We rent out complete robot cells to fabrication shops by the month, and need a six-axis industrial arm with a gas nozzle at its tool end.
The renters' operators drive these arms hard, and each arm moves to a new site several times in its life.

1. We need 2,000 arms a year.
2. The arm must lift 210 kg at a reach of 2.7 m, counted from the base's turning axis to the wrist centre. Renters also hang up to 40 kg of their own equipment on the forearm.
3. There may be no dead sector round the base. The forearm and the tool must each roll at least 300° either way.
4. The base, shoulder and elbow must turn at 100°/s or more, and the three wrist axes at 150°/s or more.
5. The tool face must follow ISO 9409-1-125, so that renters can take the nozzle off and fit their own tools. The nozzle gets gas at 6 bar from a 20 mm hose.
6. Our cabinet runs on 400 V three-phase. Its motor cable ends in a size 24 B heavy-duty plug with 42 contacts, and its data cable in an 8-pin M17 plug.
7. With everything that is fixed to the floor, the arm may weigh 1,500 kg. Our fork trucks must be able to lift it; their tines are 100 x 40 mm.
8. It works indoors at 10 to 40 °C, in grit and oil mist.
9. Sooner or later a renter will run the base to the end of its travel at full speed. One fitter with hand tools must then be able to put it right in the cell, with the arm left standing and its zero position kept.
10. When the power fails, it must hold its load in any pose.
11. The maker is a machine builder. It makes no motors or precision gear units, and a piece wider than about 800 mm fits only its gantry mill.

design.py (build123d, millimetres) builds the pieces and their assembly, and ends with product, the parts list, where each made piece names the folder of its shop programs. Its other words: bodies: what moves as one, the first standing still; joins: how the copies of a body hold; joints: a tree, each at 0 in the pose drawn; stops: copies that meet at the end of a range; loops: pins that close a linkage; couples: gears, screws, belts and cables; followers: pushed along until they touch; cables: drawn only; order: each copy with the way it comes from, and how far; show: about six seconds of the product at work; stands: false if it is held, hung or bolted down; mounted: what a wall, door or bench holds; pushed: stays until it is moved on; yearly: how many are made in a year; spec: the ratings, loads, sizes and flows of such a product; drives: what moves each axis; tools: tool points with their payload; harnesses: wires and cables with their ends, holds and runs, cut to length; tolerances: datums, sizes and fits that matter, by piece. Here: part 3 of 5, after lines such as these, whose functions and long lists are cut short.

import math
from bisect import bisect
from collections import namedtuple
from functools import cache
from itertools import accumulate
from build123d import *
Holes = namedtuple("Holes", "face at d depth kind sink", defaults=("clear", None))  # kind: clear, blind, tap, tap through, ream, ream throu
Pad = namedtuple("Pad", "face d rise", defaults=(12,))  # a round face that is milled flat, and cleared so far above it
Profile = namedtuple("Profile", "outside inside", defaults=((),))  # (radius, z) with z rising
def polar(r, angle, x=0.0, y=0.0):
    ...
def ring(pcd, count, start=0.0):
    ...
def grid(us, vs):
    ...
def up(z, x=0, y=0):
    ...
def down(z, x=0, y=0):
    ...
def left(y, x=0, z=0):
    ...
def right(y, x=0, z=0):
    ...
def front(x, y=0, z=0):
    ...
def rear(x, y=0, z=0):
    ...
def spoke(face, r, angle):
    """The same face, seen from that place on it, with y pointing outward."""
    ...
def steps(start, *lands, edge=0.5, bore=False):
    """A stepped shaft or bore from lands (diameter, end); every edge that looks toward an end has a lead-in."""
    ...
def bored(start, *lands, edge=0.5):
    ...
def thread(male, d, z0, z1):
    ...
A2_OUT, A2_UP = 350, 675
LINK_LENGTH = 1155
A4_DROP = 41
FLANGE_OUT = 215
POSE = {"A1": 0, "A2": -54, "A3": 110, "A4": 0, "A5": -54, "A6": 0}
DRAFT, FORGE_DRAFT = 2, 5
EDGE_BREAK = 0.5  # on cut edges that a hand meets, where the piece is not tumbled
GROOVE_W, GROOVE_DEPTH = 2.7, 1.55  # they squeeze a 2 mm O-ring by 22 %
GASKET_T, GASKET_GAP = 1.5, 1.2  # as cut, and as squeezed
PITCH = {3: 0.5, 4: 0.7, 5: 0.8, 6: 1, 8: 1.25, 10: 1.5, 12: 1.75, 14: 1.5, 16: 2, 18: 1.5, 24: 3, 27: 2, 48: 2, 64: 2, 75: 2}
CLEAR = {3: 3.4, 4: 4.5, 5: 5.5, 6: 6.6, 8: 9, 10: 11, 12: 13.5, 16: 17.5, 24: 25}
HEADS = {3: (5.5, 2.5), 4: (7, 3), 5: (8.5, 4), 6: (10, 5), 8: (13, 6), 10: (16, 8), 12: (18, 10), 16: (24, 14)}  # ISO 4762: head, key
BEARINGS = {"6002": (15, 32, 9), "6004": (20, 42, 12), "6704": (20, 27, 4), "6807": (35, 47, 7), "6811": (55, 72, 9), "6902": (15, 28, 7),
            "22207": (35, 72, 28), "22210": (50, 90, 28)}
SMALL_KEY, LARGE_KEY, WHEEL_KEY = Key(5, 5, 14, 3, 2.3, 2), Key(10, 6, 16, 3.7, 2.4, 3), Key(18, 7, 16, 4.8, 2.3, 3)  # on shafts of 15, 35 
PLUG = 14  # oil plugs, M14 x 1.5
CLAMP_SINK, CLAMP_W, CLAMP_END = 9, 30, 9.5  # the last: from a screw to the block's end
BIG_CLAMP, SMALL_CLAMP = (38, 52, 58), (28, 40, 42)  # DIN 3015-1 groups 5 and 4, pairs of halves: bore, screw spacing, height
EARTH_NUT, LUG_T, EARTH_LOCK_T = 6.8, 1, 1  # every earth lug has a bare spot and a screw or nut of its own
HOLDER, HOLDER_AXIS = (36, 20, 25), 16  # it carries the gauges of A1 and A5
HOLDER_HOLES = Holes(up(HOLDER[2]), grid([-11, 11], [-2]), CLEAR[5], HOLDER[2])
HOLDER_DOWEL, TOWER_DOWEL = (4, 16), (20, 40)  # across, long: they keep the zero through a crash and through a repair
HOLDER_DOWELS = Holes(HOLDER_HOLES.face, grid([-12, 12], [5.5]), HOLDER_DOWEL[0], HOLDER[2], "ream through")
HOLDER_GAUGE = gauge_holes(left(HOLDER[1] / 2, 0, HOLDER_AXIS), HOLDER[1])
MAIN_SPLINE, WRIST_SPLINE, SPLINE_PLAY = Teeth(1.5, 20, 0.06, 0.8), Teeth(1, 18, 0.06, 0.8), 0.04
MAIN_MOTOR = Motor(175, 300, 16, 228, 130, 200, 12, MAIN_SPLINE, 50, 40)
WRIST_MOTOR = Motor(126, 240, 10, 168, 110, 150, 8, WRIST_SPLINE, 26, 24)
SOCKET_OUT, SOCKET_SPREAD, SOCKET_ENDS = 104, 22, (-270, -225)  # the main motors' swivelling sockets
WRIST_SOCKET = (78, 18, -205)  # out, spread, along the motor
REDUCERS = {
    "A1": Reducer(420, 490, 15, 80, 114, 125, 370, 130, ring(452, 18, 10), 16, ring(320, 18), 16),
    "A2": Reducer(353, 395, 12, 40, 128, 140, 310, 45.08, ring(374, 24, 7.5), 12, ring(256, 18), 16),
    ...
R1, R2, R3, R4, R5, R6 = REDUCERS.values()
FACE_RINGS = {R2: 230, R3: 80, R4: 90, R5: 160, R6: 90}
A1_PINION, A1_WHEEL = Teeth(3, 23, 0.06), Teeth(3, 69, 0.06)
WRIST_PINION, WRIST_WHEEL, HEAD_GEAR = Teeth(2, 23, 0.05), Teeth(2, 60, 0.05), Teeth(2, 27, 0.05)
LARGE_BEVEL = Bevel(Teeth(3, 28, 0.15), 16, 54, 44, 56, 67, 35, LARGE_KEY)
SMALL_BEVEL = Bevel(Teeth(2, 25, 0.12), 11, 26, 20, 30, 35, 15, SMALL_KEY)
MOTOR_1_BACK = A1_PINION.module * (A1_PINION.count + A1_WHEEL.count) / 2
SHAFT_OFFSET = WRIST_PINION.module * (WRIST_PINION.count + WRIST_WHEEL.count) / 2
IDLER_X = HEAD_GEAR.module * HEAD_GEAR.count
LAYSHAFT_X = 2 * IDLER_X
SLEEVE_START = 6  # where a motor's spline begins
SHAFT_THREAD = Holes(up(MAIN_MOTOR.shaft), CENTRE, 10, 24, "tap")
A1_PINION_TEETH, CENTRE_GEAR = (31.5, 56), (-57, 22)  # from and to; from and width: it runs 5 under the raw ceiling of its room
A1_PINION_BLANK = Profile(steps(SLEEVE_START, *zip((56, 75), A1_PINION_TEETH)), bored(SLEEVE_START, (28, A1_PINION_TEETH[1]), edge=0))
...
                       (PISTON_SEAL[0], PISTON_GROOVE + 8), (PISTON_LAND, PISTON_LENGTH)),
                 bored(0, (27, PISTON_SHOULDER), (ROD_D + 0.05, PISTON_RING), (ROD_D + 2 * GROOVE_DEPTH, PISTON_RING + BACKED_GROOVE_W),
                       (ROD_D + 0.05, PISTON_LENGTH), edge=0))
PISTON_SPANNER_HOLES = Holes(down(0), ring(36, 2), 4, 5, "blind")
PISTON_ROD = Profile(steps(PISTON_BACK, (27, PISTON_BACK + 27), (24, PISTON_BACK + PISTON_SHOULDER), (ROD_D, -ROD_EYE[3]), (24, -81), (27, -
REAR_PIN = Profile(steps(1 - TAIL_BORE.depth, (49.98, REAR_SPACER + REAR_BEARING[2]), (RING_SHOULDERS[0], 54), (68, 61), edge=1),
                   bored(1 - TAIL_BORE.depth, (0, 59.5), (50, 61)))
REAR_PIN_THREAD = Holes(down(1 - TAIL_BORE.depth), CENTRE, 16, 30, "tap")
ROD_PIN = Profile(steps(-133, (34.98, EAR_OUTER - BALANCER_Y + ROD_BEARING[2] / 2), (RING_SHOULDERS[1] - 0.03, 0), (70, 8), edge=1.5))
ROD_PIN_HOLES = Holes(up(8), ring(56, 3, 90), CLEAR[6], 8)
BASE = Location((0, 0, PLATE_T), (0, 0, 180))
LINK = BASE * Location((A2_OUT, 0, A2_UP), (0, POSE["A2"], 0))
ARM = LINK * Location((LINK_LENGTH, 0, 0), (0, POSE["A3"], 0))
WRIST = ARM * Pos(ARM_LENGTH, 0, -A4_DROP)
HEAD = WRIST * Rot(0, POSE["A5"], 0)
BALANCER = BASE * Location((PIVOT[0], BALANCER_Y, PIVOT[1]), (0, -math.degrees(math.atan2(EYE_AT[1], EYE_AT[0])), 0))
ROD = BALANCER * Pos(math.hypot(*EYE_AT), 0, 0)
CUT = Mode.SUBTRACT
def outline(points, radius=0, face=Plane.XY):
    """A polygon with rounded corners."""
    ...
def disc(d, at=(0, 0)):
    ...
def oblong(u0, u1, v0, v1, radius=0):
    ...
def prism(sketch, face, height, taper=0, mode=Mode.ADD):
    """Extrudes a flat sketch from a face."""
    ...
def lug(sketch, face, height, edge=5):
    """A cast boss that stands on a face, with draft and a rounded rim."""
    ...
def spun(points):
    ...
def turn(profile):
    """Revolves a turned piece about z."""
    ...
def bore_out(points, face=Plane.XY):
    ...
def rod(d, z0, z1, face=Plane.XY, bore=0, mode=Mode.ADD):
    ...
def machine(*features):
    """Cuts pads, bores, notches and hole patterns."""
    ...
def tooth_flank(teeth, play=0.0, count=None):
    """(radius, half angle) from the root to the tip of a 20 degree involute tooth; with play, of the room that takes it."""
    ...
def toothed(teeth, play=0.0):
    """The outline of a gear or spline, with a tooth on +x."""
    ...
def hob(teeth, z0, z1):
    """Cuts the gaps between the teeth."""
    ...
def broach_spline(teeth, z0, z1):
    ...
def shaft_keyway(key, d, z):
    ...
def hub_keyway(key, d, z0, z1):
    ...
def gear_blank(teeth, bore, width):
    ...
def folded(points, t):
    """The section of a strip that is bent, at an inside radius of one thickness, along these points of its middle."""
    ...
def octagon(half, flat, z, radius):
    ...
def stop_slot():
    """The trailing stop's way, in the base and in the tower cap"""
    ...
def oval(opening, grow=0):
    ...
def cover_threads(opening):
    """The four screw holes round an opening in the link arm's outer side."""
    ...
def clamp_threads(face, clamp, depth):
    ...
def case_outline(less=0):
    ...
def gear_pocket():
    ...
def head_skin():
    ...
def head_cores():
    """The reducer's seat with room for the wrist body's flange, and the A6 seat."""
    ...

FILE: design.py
def make_swivel_head():
    with BuildPart() as head:
        add(head_skin())
        for core in head_cores():
            add(core, mode=CUT)
        machine(HEAD_PAD, HEAD_SEAT, HEAD_THREADS, Pad(COVER_THREADS.face, 340), A6_PAD, A6_BORE, BEVEL_ROOM, A6_THREADS)
        prism(gear_pocket(), right(CASE_FLOOR), 30, mode=CUT)
        machine(*CASE_BORES, *CARTRIDGE_THREADS, IDLER_HOLE, COVER_THREADS, A5_HOLDER, A5_HOLDER_THREADS, A5_HOLDER_DOWELS, *A6_GAUGE)
    return head.part


# ================================================================ base: plate, stop, housing and resolver box
def make_foundation_plate():
    with BuildPart() as plate:
        rod(PLATE_D, -PLATE_T, 0)
        chamfer(plate.edges().filter_by(GeomType.CIRCLE), EDGE_BREAK)
        machine(*ANCHOR_MOUTHS, PLATE_THREADS, PLATE_PINS)
    return plate.part


def tower_cap_outline():
    with BuildSketch() as sketch:
        add(oblong(TOWER_BACK + 2, -200, -TOWER_W / 2, TOWER_W / 2))
        Circle(TOWER_CAP_R, mode=CUT)
        fillet(sketch.vertices(), 6)
        add(stop_slot(), mode=CUT)
    return sketch.sketch


def make_tower_cap():
    with BuildPart() as cap:
        extrude(tower_cap_outline(), TOWER_CAP_T)
        machine(TOWER_CAP_HOLES, TOWER_CAP_DOWELS, A1_HOLDER_THREADS, A1_HOLDER_DOWELS)
    return cap.part


def make_gauge_holder():
    with BuildPart() as holder:
        Box(*HOLDER, align=(Align.CENTER, Align.CENTER, Align.MIN))
        machine(HOLDER_HOLES, HOLDER_DOWELS, *HOLDER_GAUGE)
    return holder.part


def dog_outline():
    inner, outer, tip = DOG_R
    with BuildSketch() as sketch:
        with BuildLine():
            rim = ThreePointArc(polar(outer, -DOG_SPREAD), (DOG_CREST, 0), polar(outer, DOG_SPREAD))
            Polyline(rim @ 1, (0, 0), rim @ 0)
        make_face()
        add(oblong(inner, tip, -DOG_W / 2, DOG_W / 2))
        Circle(inner, mode=CUT)
        fillet([v for v in sketch.vertices() if abs(v.Y) > DOG_W or v.X > DOG_CREST], 5)
        fillet([v for v in sketch.vertices() if 1 < abs(v.Y) < DOG_W and v.X < DOG_CREST], DOG_ROOT)
    return sketch.sketch


def make_stop_dog():
    with BuildPart() as dog:
        extrude(dog_outline(), DOG_T)
        machine(DOG_HOLES)
    return dog.part


def dog_buffer_room():
    """The pocket that takes the dog's nose."""
    return lug(oblong(-DOG_W / 2 - 1.5, DOG_W / 2 + 1.5, -DOG_T / 2 - 1.5, DOG_T / 2 + 1.5), Plane.XY, DOG_R[2] - DOG_CAP[0], 0)


def make_dog_buffer():
    start, end, width, height = DOG_CAP
    with BuildPart() as buffer:
        add(lug(oblong(-width / 2, width / 2, -height / 2, height / 2, 18), Plane.XY, end - start, 15))
        add(dog_buffer_room(), mode=CUT)
    return buffer.part


def housing_section():
    """The middle of the sheet, in height and depth: lip, floor, wall against the base, roof, lip."""
    (low, high), half, slope = HOUSING_Z, HOUSING_T / 2, math.radians(HOUSING_SLOPE)
    floor, roof = ((v, HOUSING_DEEP - (v - low) * math.tan(slope) - half / math.cos(slope)) for v in (low + half, high - half))
    return [polar(HOUSING_LIP, -HOUSING_SLOPE, *floor), floor, (floor[0], half), (roof[0], half), roof, polar(-HOUSING_LIP, -HOUSING_SLOPE, *roof)]


def make_connector_housing():
    with BuildPart() as housing:
        prism(folded(housing_section(), HOUSING_T), front(HOUSING_SIDE_T - HOUSING_W / 2), HOUSING_W - 2 * HOUSING_SIDE_T)
        prism(oblong(*HOUSING_WINDOW), Plane.XY, HOUSING_T, mode=CUT)
        machine(WALL_HOLES, LIP_HOLES, ENTRY_HOLES)
    return housing.part


def housing_side_outline():
    """In height and depth."""
    low, high = HOUSING_Z
    return outline([(low, 0), (low, HOUSING_DEEP), polar(PANEL_H, -HOUSING_SLOPE, low, HOUSING_DEEP), (high, 0)], 2 * HOUSING_T)


def make_housing_side():
    """It closes an end of the connector housing; the seam is TIG welded tight from outside, and dressed flat."""
    with BuildPart() as side:
        extrude(housing_side_outline(), HOUSING_SIDE_T)
    return side.part


def make_panel_gasket():
    half, rim = HOUSING_W / 2, 2 * HOUSING_SIDE_T
    with BuildPart() as gasket:
        prism(oblong(-half, half, 0, PANEL_H, 5), Plane.XY, PANEL_GASKET_T)
        prism(oblong(rim - half, half - rim, HOUSING_LIP, PANEL_H - HOUSING_LIP, 5), Plane.XY, PANEL_GASKET_T, mode=CUT)
        machine(Holes(up(PANEL_GASKET_T), LIP_HOLES.at, 11, PANEL_GASKET_T))
    return gasket.part


def panel_outline():
    with BuildSketch() as sketch:
        add(oblong(-HOUSING_W / 2, HOUSING_W / 2, 0, PANEL_H, 5))
        for at, size in ((POWER_AT, POWER_CUT), (BOX_AT, BOX_WINDOW)):
            with Locations(at):
                RectangleRounded(*size, 3, mode=CUT)
    return sketch.sketch


def make_connector_panel():
    with BuildPart() as panel:
        extrude(panel_outline(), PANEL_T)
        chamfer(panel.faces().sort_by(Axis.Z)[-1].outer_wire().edges(), EDGE_BREAK)
        machine(PANEL_HOLES, *PANEL_TAPS, DATA_HOLE, EARTH_HOLE)
    return panel.part


def box_outline(inset=0):
    return oblong(inset - BOX[0] / 2, BOX[0] / 2 - inset, inset - BOX[1] / 2, BOX[1] / 2 - inset, 7 if inset else 10)


def make_resolver_box():
    with BuildPart() as box:
        prism(box_outline(), Plane.XY, -BOX[2])
        prism(box_outline(BOX_WALL), Plane.XY, BOX_FLOOR - BOX[2], mode=CUT)
        machine(BOX_HOLES, BOARD_THREADS)
    return box.part


def make_box_gasket():
    with BuildPart() as gasket:
        prism(box_outline(), Plane.XY, GASKET_T)
        prism(box_outline(BOX_WALL), Plane.XY, GASKET_T, mode=CUT)
        machine(BOX_HOLES._replace(face=up(GASKET_T)))
    return gasket.part


def make_resolver_board():
    with BuildPart() as board:
        prism(oblong(-BOARD[0] / 2, BOARD[0] / 2, -BOARD[1] / 2, BOARD[1] / 2), Plane.XY, BOARD[2])
        machine(Holes(up(BOARD[2]), BOARD_THREADS.at, 3.2, BOARD[2]))
    return board.part

def make_harness_mast():
    with BuildPart() as mast:
        prism(folded(MAST_PATH, MAST_T), right(MAST_W / 2), MAST_W)
        machine(MAST_HOLES, MAST_TIE_HOLES, clamp_threads(MAST_CLAMP, BIG_CLAMP, MAST_T))
    return mast.part


def outrigger_plan(tip, length):
    """The strip's outline, from the shelf's tip back over this length."""
    wide, narrow, inner = OUTRIGGER_Y
    near, far = (tip - OUTRIGGER_LENGTH + x for x in OUTRIGGER_FLARE)
    return outline([(tip, inner), (tip, wide), (far, wide), (near, narrow), (tip - length, narrow), (tip - length, inner)])


def make_harness_outrigger():
    with BuildPart() as bracket:
        prism(folded(OUTRIGGER_PATH, OUTRIGGER_T), right(OUTRIGGER_Y[2]), OUTRIGGER_Y[2] - OUTRIGGER_Y[0])
        under_foot = Plane((ARM_BACK, 0, OUTRIGGER_Z[1]), (-1, 0, 0), (0, 0, -1))
        prism(outrigger_plan(OUTRIGGER_LENGTH, OUTRIGGER_LENGTH), under_foot, OUTRIGGER_Z[1], mode=Mode.INTERSECT)
        machine(OUTRIGGER_HOLES, clamp_threads(OUTRIGGER_CLAMP, SMALL_CLAMP, OUTRIGGER_T))
    return bracket.part


def make_cable_guide():
    """It keeps motor 6's cables off the three shafts that turn inside the arm."""
    with BuildPart() as guide:
        rod(GUIDE_D, -GUIDE_LENGTH, 0, bore=GUIDE_D - 2 * GUIDE_WALL)
    return guide.part


def cover_dish(opening, less=0):
    """The raised middle of a link arm cover."""
    with BuildPart() as dish:
        prism(oval(opening, -less / 2), up(COVER_T - less), COVER_CROWN, 55)
    return dish.part


def cover_hollow(opening):
    """The room under the crown, round the sprue's stub."""
    with BuildPart() as hollow:
        add(cover_dish(opening, COVER_T))
        prism(disc(COVER_SPRUE), Plane.XY, COVER_CROWN, -SPRUE_DRAFT, CUT)
    return hollow.part


def link_cover(opening):
    with BuildPart() as cover:
        prism(oval(opening, COVER_LAP), Plane.XY, COVER_T, DRAFT)
        if opening is ELBOW_OPENING:
            prism(outline(COVER_LOBE, 14), Plane.XY, COVER_T, DRAFT)
            prism(oval(COVER_DIMPLE), up(COVER_T, *COVER_DIMPLE[:2]), -1, 45, CUT)
        add(cover_dish(opening))
        add(cover_hollow(opening), mode=CUT)
        machine(Holes(up(COVER_T), cover_threads(opening).at, 6, COVER_T))
    return cover.part


def make_shoulder_cover():
    return link_cover(SHOULDER_OPENING)


def make_elbow_cover():
    return link_cover(ELBOW_OPENING)


# ================================================================ turned pieces
def turned(profile, *features):
    with BuildPart() as piece:
        turn(profile)
        if features:
            machine(*features)
    return piece.part


def make_trailing_stop():
    """The dog drags it to either end of its slots, so that A1 turns a little more than once round."""
    return turned(TRAILING_STOP)


def make_cable_tube():
    return turned(CABLE_TUBE)


def make_wrist_housing():
    return turned(WRIST_HOUSING, *PINION_BORES, HOUSING_HOLES, HOUSING_TIES, HOUSING_DOWELS, MOTOR_6_THREADS, *A4_PORTS, *A4_PLUGS)


def make_wrist_plate():
    return turned(WRIST_PLATE, *PLATE_BORES, PLATE_HOLES, PLATE_DOWELS, A4_DRAIN, A4_DRAIN_WAY)


def make_bearing_cartridge():
    return turned(CARTRIDGE, CARTRIDGE_HOLES)


def make_idler_pin():
    return turned(IDLER_PIN)


def make_tool_flange():
    return turned(TOOL_FLANGE, TOOL_PILOT, TOOL_THREADS, TOOL_PIN, FLANGE_HOLES, A6_NOTCH)


def make_nozzle_adapter():
    return turned(ADAPTER, ADAPTER_HOLES, ADAPTER_PIN, ADAPTER_THREADS)


def make_nozzle_body():
    return turned(NOZZLE_BODY, NOZZLE_HOLES, NOZZLE_PORT, NOZZLE_WAY)


def make_nozzle_tip():
    return turned(NOZZLE_TIP, *TIP_SPANNER_HOLES)


def make_cheek_cap():
    with BuildPart() as cap:
        turn(CHEEK_CAP)
        fillet(cap.edges().group_by(Axis.Z)[-1], CAP_EDGE)
        machine(CAP_HOLES)
    return cap.part


def oval_plate(t):
    with BuildPart() as plate:
        prism(case_outline(2), Plane.XY, t)
        machine(Holes(up(t), COVER_AT, CLEAR[6], t))
    return plate.part


def make_oval_cover():
    with BuildPart() as cover:
        add(oval_plate(OVAL_COVER_T))
        machine(COVER_PLUGS)
    return cover.part


def make_oval_gasket():
    with BuildPart() as gasket:
        add(oval_plate(GASKET_T))
        prism(gear_pocket(), Plane.XY, GASKET_T, mode=CUT)
    return gasket.part


# ================================================================ gears and shafts
def make_a1_pinion():
    """It runs at 19 m/s; like the wrist's spur gears, it has its flanks ground to grade 6 after hardening."""
    with BuildPart() as pinion:
        turn(A1_PINION_BLANK)
        hob(A1_PINION, *A1_PINION_TEETH)
        broach_spline(MAIN_SPLINE, SLEEVE_START, A1_PINION_TEETH[1])
    return pinion.part


def keyed_gear(teeth, bore, width, key):
    with BuildPart() as gear:
        turn(gear_blank(teeth, bore, width))
        hob(teeth, 0, width)
        hub_keyway(key, bore, 0, width)
    return gear.part


def make_a4_wheel():
    return keyed_gear(*A4_WHEEL)


def make_a5_wheel():
    return keyed_gear(*A5_WHEEL)


def make_head_gear():
    return keyed_gear(*HEAD_WHEEL)


def make_idler_gear():
    with BuildPart() as gear:
        turn(IDLER)
        hob(HEAD_GEAR, 0, HEAD_GEAR_W)
    return gear.part


def pinion_shaft(mesh):
    with BuildPart() as shaft:
        turn(PINIONS[mesh])
        hob(WRIST_SPLINE, PINION_START, PINION_START + SPLINE_LENGTH)
        hob(WRIST_PINION, mesh, mesh + WHEEL_W)
    return shaft.part


def make_a4_pinion_shaft():
    return pinion_shaft(A4_MESH)


def make_a5_pinion_shaft():
    return pinion_shaft(A5_MESH)


def make_spline_sleeve():
    with BuildPart() as sleeve:
        turn(SLEEVE)
        broach_spline(WRIST_SPLINE, 0, SLEEVE_LENGTH)
    return sleeve.part


def make_motor_6_sleeve():
    """A pin through its middle keeps it between the two shaft ends."""
    with BuildPart() as sleeve:
        turn(SHORT_SLEEVE)
        broach_spline(WRIST_SPLINE, 0, SHORT_SLEEVE_LENGTH)
        machine(SLEEVE_PIN)
    return sleeve.part


def make_hollow_shaft():
    with BuildPart() as shaft:
        turn(HOLLOW_SHAFT)
        for z in HOLLOW_SHAFT_KEYS:
            shaft_keyway(LARGE_KEY, LARGE_BEVEL.bore, z)
    return shaft.part


def make_inner_shaft():
    end = INNER_SHAFT.outside[-1][1]
    with BuildPart() as shaft:
        turn(INNER_SHAFT)
        hob(WRIST_SPLINE, end - SPLINE_LENGTH, end)
        shaft_keyway(SMALL_KEY, SMALL_BEVEL.bore, CROSS_SHAFT_KEYS[0])
    return shaft.part


def make_cross_shaft():
    with BuildPart() as shaft:
        turn(CROSS_SHAFT)
        for z in CROSS_SHAFT_KEYS:
            shaft_keyway(SMALL_KEY, SMALL_BEVEL.bore, z)
    return shaft.part


# ================================================================ counterbalance
def cylinder_eye_forging():
    """The eye, with the boss that closes the cylinder."""
    (d, start), end = EYE_BOSS, EYE_SPIGOT.outside[-1][1]
    lean = d / 2 * math.tan(math.radians(FORGE_DRAFT))
    with BuildPart() as forging:
        rod(d, 0, 2 * end, front(0))
        prism(outline([(start, d / 2), (start - lean, 0), (start, -d / 2), (end + 0.5, -d / 2), (end + 0.5 + lean, 0), (end + 0.5, d / 2)]),
              right(d), 2 * d, mode=Mode.INTERSECT)
        extrude(disc(TAIL_D), EYE_W / 2, both=True, taper=FORGE_DRAFT)
    return forging.part


def make_cylinder_eye():
    shoulder = [p for p in EYE_SPIGOT.outside if p[1] >= CYLINDER_START][1:]
    with BuildPart() as eye:
        add(cylinder_eye_forging())
        add(front(0) * spun([(TAIL_D, CYLINDER_START), *shoulder, *EYE_SPIGOT.inside[:0:-1], (0, TAIL_D), (TAIL_D, TAIL_D)]), mode=CUT)
        bore_out(EYE_INSIDE)
    return eye.part


def rod_eye_forging():
    r, width, shank, length = ROD_EYE
    with BuildPart() as forging:
        with BuildSketch() as sketch:
            Circle(r)
            add(oblong(-length - 3, 0, -shank / 2, shank / 2, 4))
            fillet([v for v in sketch.vertices() if -r < v.X < 0], 20)
        extrude(amount=width / 2 + 1.5, both=True, taper=FORGE_DRAFT)
    return forging.part


def make_rod_eye():
    with BuildPart() as eye:
        add(rod_eye_forging())
        machine(*ROD_EYE_PADS, ROD_EYE_THREAD)
        bore_out(ROD_EYE_INSIDE)
    return eye.part


def manifold_forging():
    with BuildPart() as forging:
        with BuildSketch(up(sum(MANIFOLD_X) / 2)) as sketch:
            Circle(MANIFOLD_D / 2 + 3)
            Rectangle(*MANIFOLD_BAR[::-1])
            fillet([v for v in sketch.vertices() if abs(v.Y) > 1], 9)
        extrude(amount=(MANIFOLD_X[1] - MANIFOLD_X[0]) / 2 + 2, both=True, taper=FORGE_DRAFT)
    return forging.part


def make_manifold():
    with BuildPart() as block:
        add(manifold_forging())
        machine(Pad(down(MANIFOLD_X[0]), 300), Pad(up(MANIFOLD_X[1]), 300))
        bore_out(MANIFOLD_INSIDE)
        machine(ACCUMULATOR_PORTS, ACCUMULATOR_WAYS, *END_PORTS, *END_WAYS, *SIDE_PORTS, *SIDE_WAYS, GLAND_THREADS)
    return block.part


def make_cylinder():
    return turned(CYLINDER, BREATHER_HOLE)


def make_gland():
    return turned(GLAND, GLAND_HOLES)


def make_piston():
    return turned(PISTON, PISTON_SPANNER_HOLES)


def make_piston_rod():
    return turned(PISTON_ROD)


def make_rear_pin():
    return turned(REAR_PIN, REAR_PIN_THREAD)


def make_rod_pin():
    return turned(ROD_PIN, ROD_PIN_HOLES)


# ================================================================ servomotors: the flange face is z = 0, the shaft points to +z
def motor_rooms(m):
    """Diameter, back and front of winding, brake and resolver."""
    return {name: (round(d * m.side), -round(a * m.length), -round(b * m.length))
            for name, d, a, b in (("winding", 0.86, 0.62, 0.13), ("brake", 0.72, 0.83, 0.7), ("resolver", 0.42, 0.96, 0.87))}


def make_motor_housing(m, rear_sockets=False):
    half, flat, neck = m.side / 2, round(0.31 * m.side), round(0.06 * m.length)
    with BuildPart() as housing:
        with BuildSketch():
            Rectangle(m.side, m.side)
            Circle(m.corner / 2, mode=Mode.INTERSECT)
        extrude(amount=-m.flange)
        extrude(octagon(half, flat, -m.flange, 3), m.flange + neck - m.length)
        add(lug(disc(0.72 * m.side), down(neck - m.length), neck, 4))
        for share in (0.13, 0.52, 0.76):  # seams between end shield, stator and brake housing
            with BuildSketch(up(-round(share * m.length))):
                Rectangle(2 * m.side, 2 * m.side)
                add(octagon(half - 1, flat - 0.4, 0, 3), mode=CUT)
            extrude(amount=-1.5, mode=CUT)
        machine(Holes(up(-m.flange - 0.5), ring(m.pcd, 4, 45), HEADS[m.screw][0] + 4, m.length), Holes(up(0), ring(m.pcd, 4, 45), CLEAR[m.screw], m.flange))
        turn(Profile(steps(-1, (m.spigot - 0.03, 4))))
        if m is MAIN_MOTOR:
            for y in (-SOCKET_SPREAD, SOCKET_SPREAD):
                rod(27, *SOCKET_ENDS, up(0, SOCKET_OUT, y))
                rod(22, half - 2, SOCKET_OUT, front(0, y, SOCKET_ENDS[0] + 18))
        else:
            out, spread, z = WRIST_SOCKET
            for y in (-spread, spread):
                rod(20, -16, 0, down(-m.length - 15, y) if rear_sockets else front(out, y, z))
        rod(m.journal + 0.06, -0.96 * m.length + 1, 5, mode=CUT)
        for room in motor_rooms(m).values():
            rod(*room, mode=CUT)
    return housing.part


def make_motor_rotor(m, piloted=False):
    _, back, ahead = motor_rooms(m)["winding"]
    with BuildPart() as rotor:
        rod(m.journal, -0.96 * m.length + 3, SLEEVE_START - (m is WRIST_MOTOR))
        rod(m.side / 2, back + 0.1, ahead - 0.1)
        if piloted:
            turn(MOTOR_END)
            prism(toothed(m.spline), up(LONG_SHAFT), -SPLINE_LENGTH)
        else:
            prism(toothed(m.spline), Plane.XY, m.shaft)
        if m is MAIN_MOTOR:
            machine(SHAFT_THREAD)
    return rotor.part


def make_motor_insert(m, name):
    """The winding, the brake or the resolver."""
    with BuildPart() as insert:
        rod(*motor_rooms(m)[name], bore=m.side / 2 + 1.5 if name == "winding" else m.journal + 1)
    return insert.part


# ================================================================ cycloidal reducers: the case's flange begins at z = 0, the output looks to +z
def stack(r):
    """The case's bore, and where the rear bearing, the discs, the front bearing and the lip seal begin and end."""
    depth = r.front + r.back
    return (r.body + r.carrier) // 2, *(round(share * depth) - r.back for share in (0.06, 0.26, 0.64, 0.84, 0.96))


def case_holes(r):
    """A5 is screwed from behind and A6 from the front, both with sunk heads."""
    return Holes(down(0) if r is R5 else up(r.thick), r.case_at, CLEAR[r.case_screw], r.thick, sink=(14, 9) if r in (R5, R6) else None)


def carrier_holes(r):
    if r is R5:
        return Holes(down(stack(r)[1]), r.carrier_at, CLEAR[10], r.out, sink=(17, 10))
    return Holes(up(r.out), r.carrier_at, r.carrier_screw, 2 * r.carrier_screw, "tap")


def make_reducer_case(r):
    with BuildPart() as case:
        turn(Profile(steps(-r.back, *([(r.body - 0.04, 0)] if r.back else []), (r.flange, r.thick), (r.body - 0.04, r.front), edge=1),
                     bored(-r.back, (stack(r)[0], r.front))))
        rod(r.body + 1, o_ring_at(r) - 2, o_ring_at(r) + 2, bore=r.body - 4.8, mode=CUT)
        if r is R1:
            rod(A1_DRAIN_BOSS, -A1_DRAIN.depth - 2, 0, A1_DRAIN.face)
        if r in (R2, R5):  # a rear shield takes the input's thrust
            rod(stack(r)[0] + 2, -r.back, stack(r)[1] - 0.5, bore=20)
        if r is R5:  # the hub screws go in through it
            machine(Holes(Plane(up(stack(r)[1]).location * Rot(Z=POSE["A5"])), r.carrier_at, 19, stack(r)[1]))
        machine(case_holes(r), *CASE_EXTRAS.get(r, []))
        if r is R1:  # scallops between the bosses
            machine(Holes(up(r.thick), ring(r.flange - 10, 18), 44, 38))
    return case.part


def o_ring_at(r):
    return -6 if r.back else r.thick + 8


def make_reducer_carrier(r):
    _, back, a, b, _, _ = stack(r)
    with BuildPart() as carrier:
        rod(r.carrier - 0.04, back, a)
        turn(Profile(steps(b, (r.carrier - 0.04, r.out), *([(HUB_PILOT.d - 0.02, r.out + 5)] if r is R5 else []))))
        with BuildSketch(up(a)):
            with Locations(*r.carrier_at):
                Circle(0.85 * r.carrier_screw + 0.5)
        extrude(amount=b - a)
        rod(r.bore, back, r.out - 20 if r is R1 else r.out + 5, mode=CUT)
        if r in FACE_RINGS:
            rod(FACE_RINGS[r] + 2 + GROOVE_W, r.out - GROOVE_DEPTH, r.out, bore=FACE_RINGS[r] + 2 - GROOVE_W, mode=CUT)
        machine(carrier_holes(r), *CARRIER_EXTRAS.get(r, []))
    return carrier.part


def make_main_bearing(r):
    bore, back, a, *_ = stack(r)
    with BuildPart() as bearing:
        rod(bore, 0, a - back - 1, bore=r.carrier + 0.02)
    return bearing.part


def make_cycloid_disc(r):
    bore, _, a, b, _, _ = stack(r)
    with BuildPart() as cycloid:
        with BuildSketch():
            Circle(bore / 2 - 0.8)
            Circle(r.bore / 2 + 6, mode=CUT)
            with Locations(*r.carrier_at):
                Circle(0.85 * r.carrier_screw + 1.5, mode=CUT)
        extrude(amount=(b - a) / 2 - 0.6)
    return cycloid.part


def make_output_seal(r):
    bore, *_, start, end = stack(r)
    return make_lip_seal(r.carrier - 0.04, bore, end - start)


def make_reducer_input(r):
    _, back, a, b, _, _ = stack(r)
    journal = r.bore - 0.08
    with BuildPart() as shaft:
        rod(r.bore + 11, a + 0.1, b - 0.1, bore=journal - 4)
        if r is R1:
            rod(journal, CENTRE_GEAR[0], r.out - 22)
            prism(toothed(A1_WHEEL), up(CENTRE_GEAR[0]), CENTRE_GEAR[1])
            rod(90, CENTRE_GEAR[0], r.out, mode=CUT)
        elif r in (R2, R3):
            mouth, way = (MOTOR_2_SEAT - A2_SEAT - 7, -1) if r is R2 else (A3_SEAT - MOTOR_3_SEAT + 7, 1)
            turn(Profile(steps(min(mouth, back), (journal, max(mouth, b + 10)), edge=1.5)))
            broach_spline(MAIN_SPLINE, *sorted((mouth, mouth + way * 46)))
        elif r is R4:
            z = A4_MESH - A4_SEAT
            turn(Profile(steps(z - 5, (60, z - 2.15), (57, z), (60, z + WHEEL_W), (journal, r.out - 4)), bored(z - 5, (42, r.out - 4))))
            shaft_keyway(WHEEL_KEY, 60, z + WHEEL_W / 2)
        elif r is R5:
            z = A5_FACE - LARGE_BEVEL.web
            turn(Profile(steps(back, (journal, A5_FACE - LARGE_BEVEL.back), (35, z), (33, z + 1.6), (35, z + 4))))
            shaft_keyway(LARGE_KEY, 35, A5_FACE - HOLLOW_SHAFT_KEYS[0])
        else:
            z = LAYSHAFT_X + SMALL_BEVEL.web - A6_SEAT
            turn(Profile(steps(z - 3, (15, z - 1.1), (14.3, z), (15, z + 15), (journal, r.out - 8))))
            shaft_keyway(SMALL_KEY, 15, z + 7.5)
    return shaft.part


def make_bevel_gear(bevel):
    """A mitre gear with its apex at the origin and a tooth on +x."""
    teeth, root2 = bevel.teeth, math.sqrt(2)
    cone = teeth.module * teeth.count / root2
    side = [((r / root2, (2 * cone - r) / root2), a * root2) for r, a in tooth_flank(teeth, count=teeth.count * root2)]
    (root, _), (tip, _), toe = side[0], side[-1], 1 - bevel.width / cone
    with BuildPart() as gear:
        loft([outline([polar(r * level / z, 360 * k / teeth.count + way * a) for k in range(teeth.count) for way in (-1, 1) for (r, z), a in side[::-way]], face=up(level))
              for level in (tip[1] * toe - 1, root[1] + 1)], ruled=True)
        add(spun([(0, root[1] * toe + 1), (root[0] * toe - 1, root[1] * toe + 1), (tip[0] * toe + 0.5, tip[1] * toe - 0.5), (tip[0] + 0.5, tip[1] - 0.5),
                  (root[0] - 0.5, root[1] + 0.5), (0, root[1] + 0.5)]), mode=Mode.INTERSECT)
        rod(bevel.hub, bevel.web, bevel.back)
        rod(bevel.recess, 0, bevel.web, mode=CUT)
        rod(bevel.bore, 0, bevel.back, mode=CUT)
        hub_keyway(bevel.key, bevel.bore, 0, bevel.back)
    return gear.part


# ================================================================ standard parts
def hexagon(flats, z0, z1, mode=Mode.ADD):
    prism(outline(ring(flats / math.cos(math.radians(30)), 6)), up(z0), z1 - z0, mode=mode)


@cache
def make_screw(m, length):
    """ISO 4762; M24 is an ISO 4017 bolt."""
    with BuildPart() as screw:
        if m in HEADS:
            turn(Profile(steps(-length, (m, 0), (HEADS[m][0], m), edge=0.6)))
            hexagon(HEADS[m][1], 0.45 * m, m, CUT)
        else:
            turn(Profile(steps(-length, (m, 1), edge=0.6)))
            hexagon(36, 0, 15)
    return screw.part


def make_set_screw(m, length):
    with BuildPart() as screw:
        rod(m, -length, 0)
        hexagon(m / 2, -m / 2, 0, CUT)
    return screw.part


def make_nut(m, flats, height):
    with BuildPart() as nut:
        hexagon(flats, 0, height)
        rod(m, 0, height, mode=CUT)
    return nut.part


def make_lock_nut():
    with BuildPart() as nut:
        turn(Profile(steps(0, (98, LOCK_NUT_W), edge=1.5), bored(0, (75, LOCK_NUT_W), edge=0)))
        with PolarLocations(49, 4, 45):
            Box(7, 8, 2 * LOCK_NUT_W, mode=CUT)
    return nut.part


def make_rivet_nut():
    start, end = RIVET_NUT_THREAD
    return turned(Profile(steps(end - 1.5, (LIP_HOLES.d, 0), (10, RIVET_NUT_HEAD), edge=0), bored(end - 1.5, (0, end), (5, start), (5.6, RIVET_NUT_HEAD), edge=0)))

def make_foot_pin(flattened):
    (d, height), (shank, length) = FOOT_PIN, FOOT_PIN_SHANK
    with BuildPart() as pin:
        turn(Profile(((d / 2, 0), (d / 2, height - 6), (d / 2 - 1.6, height))))
        if flattened:
            half = [(FOOT_PIN_LAND / 2, -d / 2), (0.4 * d, 0), (FOOT_PIN_LAND / 2, d / 2)]
            prism(outline(half + [(-x, -y) for x, y in half]), Plane.XY, height, mode=Mode.INTERSECT)
        rod(shank, -length, 0)
    return pin.part


def make_ring(bore, d, width):
    """A washer, spacer, bush, tube or solid pin."""
    with BuildPart() as piece:
        rod(d, 0, width, bore=bore)
    return piece.part


def make_dowel(d, length):
    return turned(Profile(steps(0, (d, length), edge=d / 10)))


def make_cup_plug(d, height):
    return turned(Profile(steps(0, (d, height)), bored(0, (0, 1), (d - 2, height), edge=0)))


def make_bearing_ring(size, outer):
    bore, d, width = BEARINGS[size]
    race, rim = bore + 0.32 * (d - bore), d - 0.28 * (d - bore)
    with BuildPart() as piece:
        if outer:
            rod(d, 0, width, bore=rim)
            rod(d, 0.3, width - 0.3, bore=race + 0.06)
            rod(d, width / 3 + 0.03, 2 * width / 3 - 0.03, bore=race - 1.54)
        else:
            rod(race, 0, width, bore=bore)
            rod(d, width / 3, 2 * width / 3, bore=race - 1.6, mode=CUT)
    return piece.part


def make_lip_seal(shaft, d, width):
    """Its lip opens to +z, toward the oil."""
    r, wall = shaft / 2, min(2, (d - shaft) / 8)
    return spun([(r + 0.3, 0), (d / 2, 0), (d / 2, width), (d / 2 - wall, width), (d / 2 - wall, wall), (r + wall + 0.3, wall),
                 (r + wall, width - 1), (r - 0.2, width - 2)])


def make_u_cup(bore, d, width):
    """Its lips open to +z, toward the pressure."""
    a, b = bore / 2, d / 2
    return spun([(a, 0), (b - 0.1, 0), (b + 0.4, width - 1.5), (b - 0.6, width), (b - 1.5, width), ((a + b) / 2, width / 2),
                 (a + 1.5, width), (a + 0.6, width), (a - 0.4, width - 1.5)])


def make_o_ring(bore, cord):
    with BuildPart() as seal:
        Torus((bore + cord) / 2, cord / 2)
    return seal.part


def make_backup_ring(bore, d):
    """Its scarf cut lets it spring into a closed groove; the ends overlap there."""
    with BuildPart() as backup:
        rod(d, 0, BACKUP_T, bore=bore)
        with BuildSketch(front(0, 0, BACKUP_T / 2)):
            Rectangle(4 * BACKUP_T, SCARF_W, rotation=SCARF_ANGLE)
        extrude(amount=d, mode=CUT)
    return backup.part


def make_circlip(inner, outer, t):
    with BuildPart() as clip:
        rod(outer, 0, t, bore=inner)
        prism(oblong(-outer, 0, -1.5, 1.5), Plane.XY, t, mode=CUT)
    return clip.part


def make_key(key):
    with BuildPart() as piece:
        with BuildSketch():
            Rectangle(key.length, key.w)
        extrude(amount=key.h)
    return piece.part


def make_buffer(d, height, stud):
    with BuildPart() as buffer:
        add(lug(disc(d), Plane.XY, height, d / 10))
        rod(stud, -1.8 * stud, 0)
    return buffer.part


def make_plug(thread):
    """DIN 908, with its sealing ring."""
    with BuildPart() as plug:
        turn(Profile(steps(-10.5, (thread, 0), (thread + 5, 4.5))))
        hexagon(6, -2.5, 4.5, CUT)
    return plug.part


def make_fitting(thread, flats, height):
    """A breather, filling valve or rupture disc, with its cap."""
    with BuildPart() as fitting:
        turn(Profile(steps(-0.7 * thread, (thread, 1), (0.85 * flats, height))))
        hexagon(flats, 0, 0.4 * height)
    return fitting.part


def make_zero_gauge(pin):
    """The cartridge under its cap, with its feeler pin drawn back."""
    with BuildPart() as gauge:
        add(make_fitting(8, 13, 14))
        turn(Profile(((0.3, -pin), (2, 3 - pin), (2, 0))))
    return gauge.part


def make_pressure_gauge():
    with BuildPart() as gauge:
        turn(Profile(steps(-10, (PLUG, 14), (63, 40), edge=1.5)))
        hexagon(17, 0, 12)
        rod(56, 38, 40, mode=CUT)
    return gauge.part


def make_accumulator():
    with BuildPart() as vessel:
        rod(ACCUMULATOR_D, 18, 18 + ACCUMULATOR_LENGTH)
        fillet(vessel.edges().filter_by(GeomType.CIRCLE), 58)
        rod(ACCUMULATOR_D + 2, 15 + ACCUMULATOR_LENGTH / 2, 21 + ACCUMULATOR_LENGTH / 2)  # the shell's weld
        rod(28, 20, 28 + ACCUMULATOR_LENGTH)
        hexagon(36, 0, 22)
        rod(18, -14, 0, bore=9)
    return vessel.part


def make_cable_clamp(bore, spacing, height):
    """One of two like halves."""
    with BuildPart() as clamp:
        prism(oblong(-spacing / 2 - CLAMP_END, spacing / 2 + CLAMP_END, -CLAMP_W / 2, CLAMP_W / 2, 4), Plane.XY, height / 2)
        bore_out(bored(-CLAMP_W / 2, (bore, CLAMP_W / 2), edge=2), left(0, 0, height / 2))
        machine(Holes(down(0), ring(spacing, 2), CLEAR[6], height, sink=(10.6, CLAMP_SINK)))
    return clamp.part


def make_cable_entry():
    width, height, t = ENTRY
    with BuildPart() as half:
        prism(oblong(-width / 2, width / 2, -height / 2, 0), Plane.XY, t)
        bore_out(bored(0, (BIG_CLAMP[0], t), edge=2))
        machine(Holes(down(0), ENTRY_SCREWS, CLEAR[5], t, sink=(11, RIVET_NUT_HEAD)))
    return half.part


def make_grommet(bore):
    return turned(Profile(steps(-12, (GUIDE_D - 2 * GUIDE_WALL + 0.3, 0), (31.5, 3), edge=1), bored(-12, (bore, 3), edge=2)))


def make_tube_bush():
    with BuildPart() as bush:
        turn(Profile(steps(-20, (TUBE_BORE + 0.04, 0), (TUBE_BORE + 6, 6), edge=0), bored(-20, (BUSH_BORE, 6), edge=0)))
        fillet(bush.edges().group_by(Axis.Z)[-1].sort_by(SortBy.LENGTH)[0], 5)
        chamfer(bush.edges().group_by(Axis.Z)[0], 1)
    return bush.part


def make_power_socket():
    with BuildPart() as socket:
        prism(oblong(-22, 22, -71, 71, 4), Plane.XY, 4)
        prism(oblong(-21, 21, -59, 59, 4), Plane.XY, 28)
        prism(oblong(-17, 17, -55, 55, 3), Plane.XY, -PANEL_T - 4)
        prism(oblong(-17, 17, -55, 55, 3), up(14), 14, mode=CUT)
        machine(Holes(up(4), POWER_SCREWS, CLEAR[4], 4), Holes(up(14), grid([-9, 0, 9], range(-44, 45, 8)), 3, 8))
    return socket.part


def make_data_socket():
    with BuildPart() as socket:
        turn(Profile(steps(-10, (18, 1), (17, 20))))
        hexagon(22, 0, 5)
        rod(13, 10, 20, mode=CUT)
    return socket.part


def make_hose_elbow():
    with BuildPart() as elbow:
        rod(18, -12, 1)
        hexagon(22, 0, 10)
        add(lug(disc(22), up(10), 2 * HOSE_DROP - 20, 6))
        rod(HOSE_D, 0, 36, front(0, 0, HOSE_DROP))
        rod(10, -12, HOSE_DROP + 4, mode=CUT)
        rod(9, 0, 36, front(0, 0, HOSE_DROP), mode=CUT)
    return elbow.part


# ================================================================ where everything sits, and on which body
def at(frame, face, angle=0):
    return frame * face.location * Rot(0, 0, angle)


def on(owner, *places):
    return [(owner, place) for place in places]


def along(owner, axis, *heights):
    return on(owner, *(axis * Pos(0, 0, z) for z in heights))


def seats(frame, holes, lift=0):
    """Where the heads of a hole pattern's screws bear."""
    return [at(frame, holes.face) * Pos(u, v, lift - (holes.sink[1] if holes.sink else 0)) for u, v in holes.at]


def faces(frame, patterns):
    return [seat for holes in patterns for seat in seats(frame, holes)]


TOWER, MAST, TUBE = at(BASE, up(WALL_TOP)), at(BASE, up(WELL_FLOOR)), at(BASE, up(A1_SEAT - R1.out))
DOG, STOP = at(BASE, up(A1_SEAT - R1.thick - DOG_T)), at(BASE, up(0, STOP_X))
HOUSING = at(BASE, HOUSING_FACE)
PANEL = at(HOUSING, PANEL_FACE.offset(RIVET_NUT_HEAD))
EARTH = at(PANEL, up(0, *EARTH_AT))
EARTH_POINTS = {  # each lug's wire leaves along x
    "base in": ("base", at(BASE, BASE_EARTHS[0])), "base out": ("base", at(BASE, BASE_EARTHS[1], 105)),
    "column in": ("column", at(BASE, COLUMN_EARTHS[0].face, -90)), "column out": ("column", at(BASE, COLUMN_EARTHS[1].face, 90)),
    "link in": ("link arm", at(LINK, LINK_EARTHS[0].face, 180)), "link out": ("link arm", at(LINK, LINK_EARTHS[1].face)),
    "arm in": ("arm", at(ARM, ARM_EARTH.face, 90)),
}
RESOLVER_BOX = at(PANEL, down(PANEL_T + GASKET_GAP, *BOX_AT))
RESOLVER_BOARD = at(RESOLVER_BOX, BOARD_THREADS.face.offset(BOARD_LIFT))
FORE, GUIDE = at(ARM, front(0, 0, -A4_DROP)), at(ARM, GUIDE_BORE.face)
LINES = {4: FORE * Location((0, SHAFT_OFFSET, 0), 90), 5: FORE * Location((0, -SHAFT_OFFSET, 0), -90)}
LARGE_HALF_TOOTH, SMALL_HALF_TOOTH = 180 / LARGE_BEVEL.teeth.count, 180 / SMALL_BEVEL.teeth.count
INNER_ANGLE = SMALL_HALF_TOOTH + POSE["A5"]
HOLLOW, INNER, A5_BEVEL = at(WRIST, rear(0)), at(WRIST, rear(0), INNER_ANGLE), at(WRIST, left(0), LARGE_HALF_TOOTH)
CROSS, IDLE, LAY = (at(HEAD, right(0, x)) for x in (0, IDLER_X, LAYSHAFT_X))
A6_BEVEL, TOOL, OVAL = at(HEAD, front(LAYSHAFT_X)), at(HEAD, front(FLANGE_OUT)), at(HEAD, COVER_THREADS.face.offset(GASKET_GAP))
ELBOW = seats(TOOL, NOZZLE_PORT)[0] * Rot(0, 0, -90)
BARREL_AXIS, ROD_AXIS = at(BALANCER, front(0)), at(ROD, front(0))
REAR_EYE, FRONT_EYE = at(BALANCER, right(0)), at(ROD, right(0))
HOLDERS = on("base", at(TOWER, A1_HOLDER)) + on("head", at(HEAD, A5_HOLDER.face))
CABLE_ENTRY = at(HOUSING, ENTRY_HOLES.face)
CLAMPS = {"base": at(BASE, BASE_CLAMP), "mast": at(MAST, MAST_CLAMP), "low": at(LINK, LINK_CLAMPS[0]), "high": at(LINK, LINK_CLAMPS[1]),
          "arm": at(ARM, OUTRIGGER_CLAMP), "hose": at(LINK, HOSE_GUIDE)}
MOTORS = {1: at(BASE, down(MOTOR_1_SEAT, -MOTOR_1_BACK)), 2: at(BASE, right(MOTOR_2_SEAT, A2_OUT, A2_UP)), 3: at(ARM, right(MOTOR_3_SEAT)),
          4: FORE * Pos(0, SHAFT_OFFSET, ARM_BACK), 5: FORE * Pos(0, -SHAFT_OFFSET, ARM_BACK), 6: FORE * Pos(0, 0, MOTOR_6_SEAT)}
STATORS = {k: place * Rot(0, 0, 180 if k < 4 else 0) for k, place in MOTORS.items()}  # the main motors' sockets look to the rear
ROTORS = {k: MOTORS[k] * Rot(0, 0, angle) for k, angle in zip(MOTORS, (0, 0, 0, 90, -90, -INNER_ANGLE))}
Unit = namedtuple("Unit", "case_on case carrier_on carrier input_on input torque kg")  # kg: case, carrier, input, one bearing, one disc
UNITS = {
    "A1": Unit("column", at(BASE, down(A1_SEAT)), "base", at(BASE, down(A1_SEAT)), "A1 input", at(BASE, down(A1_SEAT)), 5000,
               (36, 50, 10, 2.6, 8.4)),
    "A2": Unit("link arm", at(LINK, left(A2_SEAT)), "column", at(BASE, left(A2_SEAT, A2_OUT, A2_UP)), "motor 2", at(BASE, left(A2_SEAT, A2_OUT, A2_UP)), 7000,
               (23, 47, 2.2, 2.1, 9.8)),
    "A3": Unit("arm", at(ARM, right(A3_SEAT)), "link arm", at(LINK, right(A3_SEAT, LINK_LENGTH)), "motor 3", at(ARM, right(A3_SEAT)), 4900,
               (12, 28, 3.1, 1.4, 5.5)),
    "A4": Unit("arm", at(FORE, up(A4_SEAT)), "wrist", at(FORE, up(A4_SEAT)), "A4 input", at(FORE, up(A4_SEAT)), 1176,
               (5.6, 7.6, 2.2, 0.37, 1.7)),
    "A5": Unit("head", at(HEAD, right(A5_FACE)), "wrist", at(WRIST, right(A5_FACE)), "A5 input", at(WRIST, right(A5_FACE), -LARGE_HALF_TOOTH), 1225,
               (4, 5.4, 1.7, 0.33, 1.1)),
    "A6": Unit("head", at(HEAD, front(A6_SEAT)), "flange", at(HEAD, front(A6_SEAT)), "A6 input", at(HEAD, front(A6_SEAT)), 784,
               (2.9, 4, 0.25, 0.17, 0.9)),
}


def lines(z, owner=None):
    """One copy on each of the two wrist drive lines."""
    return [(owner or f"motor {k}", line * Pos(0, 0, z)) for k, line in LINES.items()]


def crosses(z, owner=None):
    """One copy on each of the swivel head's two cross shafts."""
    return along(owner or "cross shaft", CROSS, z) + along(owner or "layshaft", LAY, z)


def face_ring(axis):
    return along(UNITS[axis].carrier_on, UNITS[axis].carrier, REDUCERS[axis].out - GROOVE_DEPTH / 2)


def keys(places, key, d):
    return [(owner, at(place, front(d / 2 - key.shaft), 90)) for owner, place in places]


def cover_seats(lift):
    return on("link arm", *(seat for opening in (SHOULDER_OPENING, ELBOW_OPENING) for seat in seats(LINK, cover_threads(opening), lift)))


def earth_seats(lift):
    return [(owner, face * Pos(0, 0, lift)) for owner, face in EARTH_POINTS.values()]


def clamp_halves(clamp, *places):
    """The lower halves, then the upper ones."""
    return [(owner, CLAMPS[name] * side) for side in (Location(), down(clamp[2]).location) for owner, name in places]


def clamp_seats(name, clamp):
    return [CLAMPS[name] * Pos(u, v, clamp[2] - CLAMP_SINK) for u, v in ring(clamp[1], 2)]


def carries_motor(k):
    return "column" if k < 3 else "arm"


def motor_seats(*numbers):
    m = MAIN_MOTOR if numbers[0] < 4 else WRIST_MOTOR
    return [(carries_motor(k), at(MOTORS[k], down(-m.flange, *hole))) for k in numbers for hole in ring(m.pcd, 4, 45)]


def sleeves(z):
    """One copy in each sleeve of the connecting shafts, so far from its mouth."""
    mouths = lines(SLEEVE_MOUTHS[0]) + [(owner, at(place, down(0))) for owner, place in lines(SLEEVE_MOUTHS[1])]
    return [(owner, place * Pos(0, 0, z)) for owner, place in mouths]


# ================================================================ parts list
IRON, CAST_LIGHT, LIGHT = "ductile iron", "aluminium A356", "aluminium 6061-T6"
MILD, SHEET, WEAR, ALLOY, GEAR_STEEL = "mild steel S235", "steel DC01", "wear steel 450 HB", "alloy steel 42CrMo4", "case-hardening steel 16MnCr5"
ORANGE, BLACK, BLACKED, BRIGHT = "#f26a1b paint", "#141416 paint", "blackened steel", "bright steel"


def made(material, finish, **more):
    return {"material": material, "finish": finish, **more}


def bought(name, grams, finish=BRIGHT, material="steel C45", **more):
    return {"bought": name, "grams": round(grams, 1), "finish": finish, "material": material, **more}


def rubber(name, grams, material="rubber FKM"):
    return bought(name, grams, "black rubber", material)


def o_ring(bore, cord):
    return rubber(f"O-ring {bore} x {cord} FKM", 0.0046 * (bore + cord) * cord ** 2)


def backup_ring(bore, d):
    return bought(f"scarf-cut back-up ring {bore} x {d:g} x {BACKUP_T}, PTFE, 400 bar", 0.0017 * (d * d - bore * bore) * BACKUP_T,
                  "white plastic", "PTFE", flexible=True)


def clip(name, grams):
    return bought(name, grams, BLACKED, "spring steel", flexible=True)


def screw(m, length, finish=BLACKED):
    return {"bought": f"ISO4762 M{m}x{length} 10.9 with locking patch", "finish": finish}


def dowel(d, length):
    return {"bought": f"ISO2338 {d}x{length}"}


def bearing(size, share):
    bore, d, width = BEARINGS[size]
    name = (f"sealed spherical roller bearing {size}, greased for life, {bore} x {d} x {width}" if len(size) > 4
            else f"deep-groove ball bearing {size} C3, {bore} x {d} x {width}")
    return bought(name, share * 0.0042 * (d * d - bore * bore) * width, material="bearing steel 100Cr6")


def stud(d, length):
    return [thread(True, d, 0, -length)]


def zero_gauge(pin):
    return bought(f"mastering gauge cartridge M8 with cap and a sprung feeler pin of {pin}", 12 + pin / 10, threads=stud(8, 5.6))


def tapped(*patterns):
    return [{"male": False, "d": h.d, "pitch": PITCH[h.d], "from": list(h.face.from_local_coords((u, v, 0))), "to": list(h.face.from_local_coords((u, v, -h.depth)))}
            for h in patterns if getattr(h, "kind", "") == "tap" for u, v in h.at]


PARTS = {
    # base
    "Foundation plate": (made("structural steel S355", BLACK), on("base", BASE)),
    "Base frame": (made(IRON, BLACK), on("base", BASE)),
    "Foot pin": (bought("locating pin DIN 6321 B, 20 g6 x 25, round", 76), on("base", at(BASE, spoke(up(0), FOOT_PIN_R, 45)))),
    "Flat foot pin": (bought("locating pin DIN 6321 C, 20 g6 x 25, flattened", 57), on("base", at(BASE, spoke(up(0), FOOT_PIN_R, 225)))),
    "Foot washer": ({"bought": "ISO7089 M24"}, on("base", *seats(BASE, FOOT_HOLES))),
    "Foot bolt": ({"bought": "ISO4017 M24x55 8.8"}, on("base", *seats(BASE, FOOT_HOLES, 4))),
    "Trailing stop": (made(ALLOY, BLACKED), on("trailing stop", STOP)),
    "Tower cap": (made(WEAR, BLACK), on("base", TOWER)),
    "Tower dowel": (dowel(*TOWER_DOWEL), on("base", *seats(TOWER, TOWER_CAP_DOWELS, 2 - TOWER_DOWEL[1]))),
    "Tower screw": (screw(12, 30), on("base", *seats(BASE, TOWER_THREADS, TOWER_CAP_T))),
    "Connector housing": (made(SHEET, BLACK), on("base", HOUSING)),
    "Housing side": (made(MILD, BLACK), on("base", *(at(HOUSING, front(x)) for x in (-HOUSING_W / 2, HOUSING_W / 2 - HOUSING_SIDE_T)))),
    "Sealing washer": (
        bought("bonded sealing washer M8, 8.7 x 14 x 1", 0.6, "zinc steel", MILD),
        on("base", *seats(BASE, HOUSING_THREADS, HOUSING_T), at(EARTH, up(PANEL_T)))),
    "Housing screw": (screw(8, 16), on("base", *seats(BASE, HOUSING_THREADS, HOUSING_T + 1))),
    "Rivet nut": (
        bought("blind rivet nut M5, closed end, spacer head 2, sheet 0.5-3, steel", 3, "zinc steel", MILD, threads=[thread(False, 5, *RIVET_NUT_THREAD)]),
        on("base", *faces(HOUSING, [LIP_HOLES, ENTRY_HOLES]))),
    "Cable entry": (
        bought("half of a split cable entry frame size 24 B, IP65, with gasket and slit inserts", 60, "black plastic", "PA6"),
        on("base", CABLE_ENTRY, CABLE_ENTRY * Rot(0, 0, 180))),
    "Entry screw": (screw(5, 30), on("base", *seats(HOUSING, ENTRY_HOLES, ENTRY[2]))),
    "Panel gasket": (made("foam", "black rubber"), along("base", PANEL, -(RIVET_NUT_HEAD + PANEL_GASKET_T) / 2)),
    "Connector panel": (made(MILD, BLACK), on("base", PANEL)),
    "Panel screw": (screw(5, 20), on("base", *seats(PANEL, PANEL_HOLES))),
    "Motor socket": (
        bought("heavy-duty bulkhead connector size 24 B, 42 contacts in six inserts, 690 V 40 A, IP65, with flange seal", 520, "dark grey paint", "aluminium A380"),
        on("base", at(PANEL, PANEL_TAPS[0].face))),
    "Socket screw": (screw(4, 10), on("base", *seats(PANEL, PANEL_TAPS[0], 4))),
    "Data socket": (bought("M17 panel socket, 8 pins, 60 V 3 A, IP67, with flange seal", 35, threads=stud(18, 10)), on("base", *seats(PANEL, DATA_HOLE))),
    "Socket nut": (bought("socket lock nut M18x1.5", 7, threads=[thread(False, 18, 0, 4)]), on("base", at(PANEL, down(0, *DATA_AT)))),
    "Earth stud": ({"bought": "ROD M8x50"}, along("base", EARTH, 22)),
    "Earth washer": (bought("serrated contact washer 8.2 x 18", 1.5), on("base", at(EARTH, down(0)))),
    "Earth nut": (
        {"bought": "ISO4032 M8"},
        along("base", at(EARTH, up(PANEL_T + 1)), 0, EARTH_NUT) + along("base", at(EARTH, down(-1)), *(k * (EARTH_NUT + LUG_T) for k in range(3)))),
    "Earth lock washer": (bought("serrated safety washer 6.4 x 10", 0.3), earth_seats(LUG_T)),
    "Earth screw": ({"bought": "ISO4762 M6x12"}, earth_seats(LUG_T + EARTH_LOCK_T)),
    "Resolver box": (made(LIGHT, BLACK), on("base", RESOLVER_BOX)),
    "Box gasket": (made("rubber NBR", "black rubber"), on("base", at(PANEL, PANEL_TAPS[1].face.offset((GASKET_GAP - GASKET_T) / 2)))),
    "Box screw": (screw(5, 40), on("base", *seats(PANEL, PANEL_TAPS[1], GASKET_GAP + BOX[2]))),
    "Resolver board": (made("FR4", "green plastic"), on("base", RESOLVER_BOARD)),
    "Board spacer": (bought("spacer sleeve 3.2 x 6 x 6", 0.3, "aluminium", LIGHT), on("base", *seats(RESOLVER_BOX, BOARD_THREADS))),
    "Board screw": (screw(3, 12), on("base", *seats(RESOLVER_BOX, BOARD_THREADS, BOARD_LIFT + BOARD[2]))),
    # column
    "Column": (made(IRON, ORANGE), on("column", BASE)),
    "Deck screw": (screw(16, 60), on("base", *seats(BASE, DECK_HOLES))),
    "Ring screw": (screw(16, 110, ORANGE), on("column", *seats(UNITS["A1"].case, case_holes(R1))[2:-2])),
    "Stop dog": (made(WEAR, ORANGE), on("column", DOG)),
    "Dog buffer": (made("rubber NBR", "#f26a1b plastic"), on("column", at(DOG, front(DOG_CAP[0], 0, DOG_T / 2)))),
    "Dog screw": (screw(16, 130, ORANGE), on("column", *seats(DOG, DOG_HOLES._replace(face=down(0))))),
    "Cable tube": (made("structural steel S355", BRIGHT), on("base", TUBE)),
    "Tube bush": (
        bought("push-in tube end bush 64 x 70, with rounded mouth", 22, "black plastic", "PA6"),
        on("base", at(TUBE, down(0)), at(TUBE, up(TUBE_LENGTH)))),
    "Tube seal": (rubber("rotary shaft seal 80 x 100 x 10, type A, fkm", 45), on("column", at(BASE, TUBE_HOLE.face))),
    "A1 pinion": (made(GEAR_STEEL, BRIGHT), on("motor 1", MOTORS[1])),
    "Pinion washer": (bought("end washer 10.5 x 40 x 4", 36), on("motor 1", MOTORS[1] * Pos(0, 0, A1_PINION_TEETH[1]))),
    "Lock washer": (bought("spring lock washer M10, DIN 7980, square section, 10.2 x 16 x 2.5", 2), along("motor 1", MOTORS[1], A1_PINION_TEETH[1] + 4)),
    "Pinion screw": (screw(10, 30), along("motor 1", MOTORS[1], A1_PINION_TEETH[1] + 6.5)),
    "Sealing screw": ({"bought": "ISO4026 M8x10 with sealing patch"}, on("column", *seats(BASE, MAST_THREADS, -18))),
    "Harness mast": (made(MILD, BLACK), on("column", MAST)),
    "Bracket screw": (screw(8, 20), on("column", *seats(BASE, MAST_THREADS, MAST_T)) + on("arm", *seats(ARM, OUTRIGGER_THREADS, OUTRIGGER_T))),
    "Large clamp": (
        bought("half of a cable clamp block DIN 3015-1, group 5, 38 mm", 30, "black plastic", "PP"),
        clamp_halves(BIG_CLAMP, ("base", "base"), ("column", "mast"))),
    "Large clamp screw": (screw(6, 60), on("base", *clamp_seats("base", BIG_CLAMP)) + on("column", *clamp_seats("mast", BIG_CLAMP))),
    "Cheek screw": (screw(16, 60, ORANGE), on("column", *seats(BASE, CHEEK_HOLES._replace(face=CHEEK_PAD.face)))),
    # link arm
    "Link arm": (made(IRON, ORANGE), on("link arm", LINK)),
    "Wall plug": (
        bought("ball-expander sealing plug 7 x 8", 2.3, ORANGE, "stainless steel 304"),
        on("link arm", *(at(LINK, face) for face in LINK_PLUGS)) + on("arm", *(at(ARM, face) for face in ARM_PLUGS))),
    "Shoulder screw": (screw(12, 60, ORANGE), on("link arm", *seats(UNITS["A2"].case, case_holes(R2)))),
    "Elbow screw": (screw(16, 55), on("link arm", *seats(LINK, ELBOW_HOLES._replace(face=ELBOW_FLOOR.face)))),
    "Shoulder cover": (made("ABS", "#f26a1b plastic"), on("link arm", at(LINK, cover_threads(SHOULDER_OPENING).face))),
    "Elbow cover": (made("ABS", "#f26a1b plastic"), on("link arm", at(LINK, cover_threads(ELBOW_OPENING).face))),
    "Cover washer": (bought("large washer ISO7093 M5, 15 x 1", 1.2, BLACKED, MILD), cover_seats(COVER_T)),
    "Cover screw": (screw(5, 12), cover_seats(COVER_T + 1)),
    "Buffer": (
        bought("polyurethane stop buffer 50 x 30 with steel stud M10", 100, "black plastic", "TPU", threads=stud(10, 18)),
        on("link arm", *faces(LINK, LINK_BUFFERS)) + on("arm", *faces(ARM, ARM_BUFFERS))),
    "Small clamp": (
        bought("half of a cable clamp block DIN 3015-1, group 4, 28 mm", 18, "#f26a1b plastic", "PP"),
        clamp_halves(SMALL_CLAMP, ("link arm", "low"), ("link arm", "high"), ("arm", "arm"), ("link arm", "hose"))),
    "Link clamp screw": (
        screw(6, 45),
        on("link arm", *clamp_seats("low", SMALL_CLAMP), *clamp_seats("high", SMALL_CLAMP), *clamp_seats("hose", SMALL_CLAMP))),
    "Arm clamp screw": (screw(6, 40), on("arm", *clamp_seats("arm", SMALL_CLAMP))),
    # arm
    "Arm": (made(CAST_LIGHT, ORANGE), on("arm", ARM)),
    "Cup screw": (screw(12, 60, ORANGE), on("arm", *seats(UNITS["A3"].case, case_holes(R3)))),
    "Cup seal": (rubber("rotary shaft seal 45 x 62 x 8, type A, fkm", 20), on("arm", at(ARM, CUP_HOLE.face))),
    "Harness outrigger": (made(MILD, BLACK), on("arm", ARM)),
    "Cable guide": (made(LIGHT, "aluminium"), on("arm", GUIDE)),
    "Grommet": (rubber("push-in cable grommet 22 x 28", 6, "rubber CR"), on("arm", at(GUIDE, down(-GUIDE_LENGTH)))),
    "Lead grommet": (rubber("slit strain-relief grommet 13 x 28 for two cables", 10, "rubber CR"), on("arm", GUIDE)),
    "Connecting shaft": (bought("roll-wrapped carbon-fibre tube 35 x 30, cut to length", 357, "black plastic", "carbon fibre"), lines(SHAFT_START)),
    "Spline sleeve": (made(GEAR_STEEL, BRIGHT), sleeves(0)),
    "Sleeve O-ring": (o_ring(20, 1.5), sleeves(sum(SLEEVE_GROOVE[1:]) / 2)),
    "Sleeve plug": (bought("cup plug DIN 443, 22", 6, "zinc steel", SHEET), sleeves(SLEEVE_FLOOR)),
    "Motor 6 sleeve": (made(ALLOY, BRIGHT), along("motor 6", ROTORS[6], SLEEVE_START)),
    "Sleeve pin": (dowel(4, 28), on("motor 6", at(ROTORS[6], front(-14, 0, SLEEVE_START + SHORT_SLEEVE_LENGTH / 2)))),
    # wrist input
    "Wrist housing": (made(LIGHT, ORANGE), on("arm", FORE)),
    "Wrist plate": (made(LIGHT, ORANGE), on("arm", FORE)),
    "Plate dowel": (dowel(8, 30), on("arm", *seats(FORE, HOUSING_DOWELS, -20))),
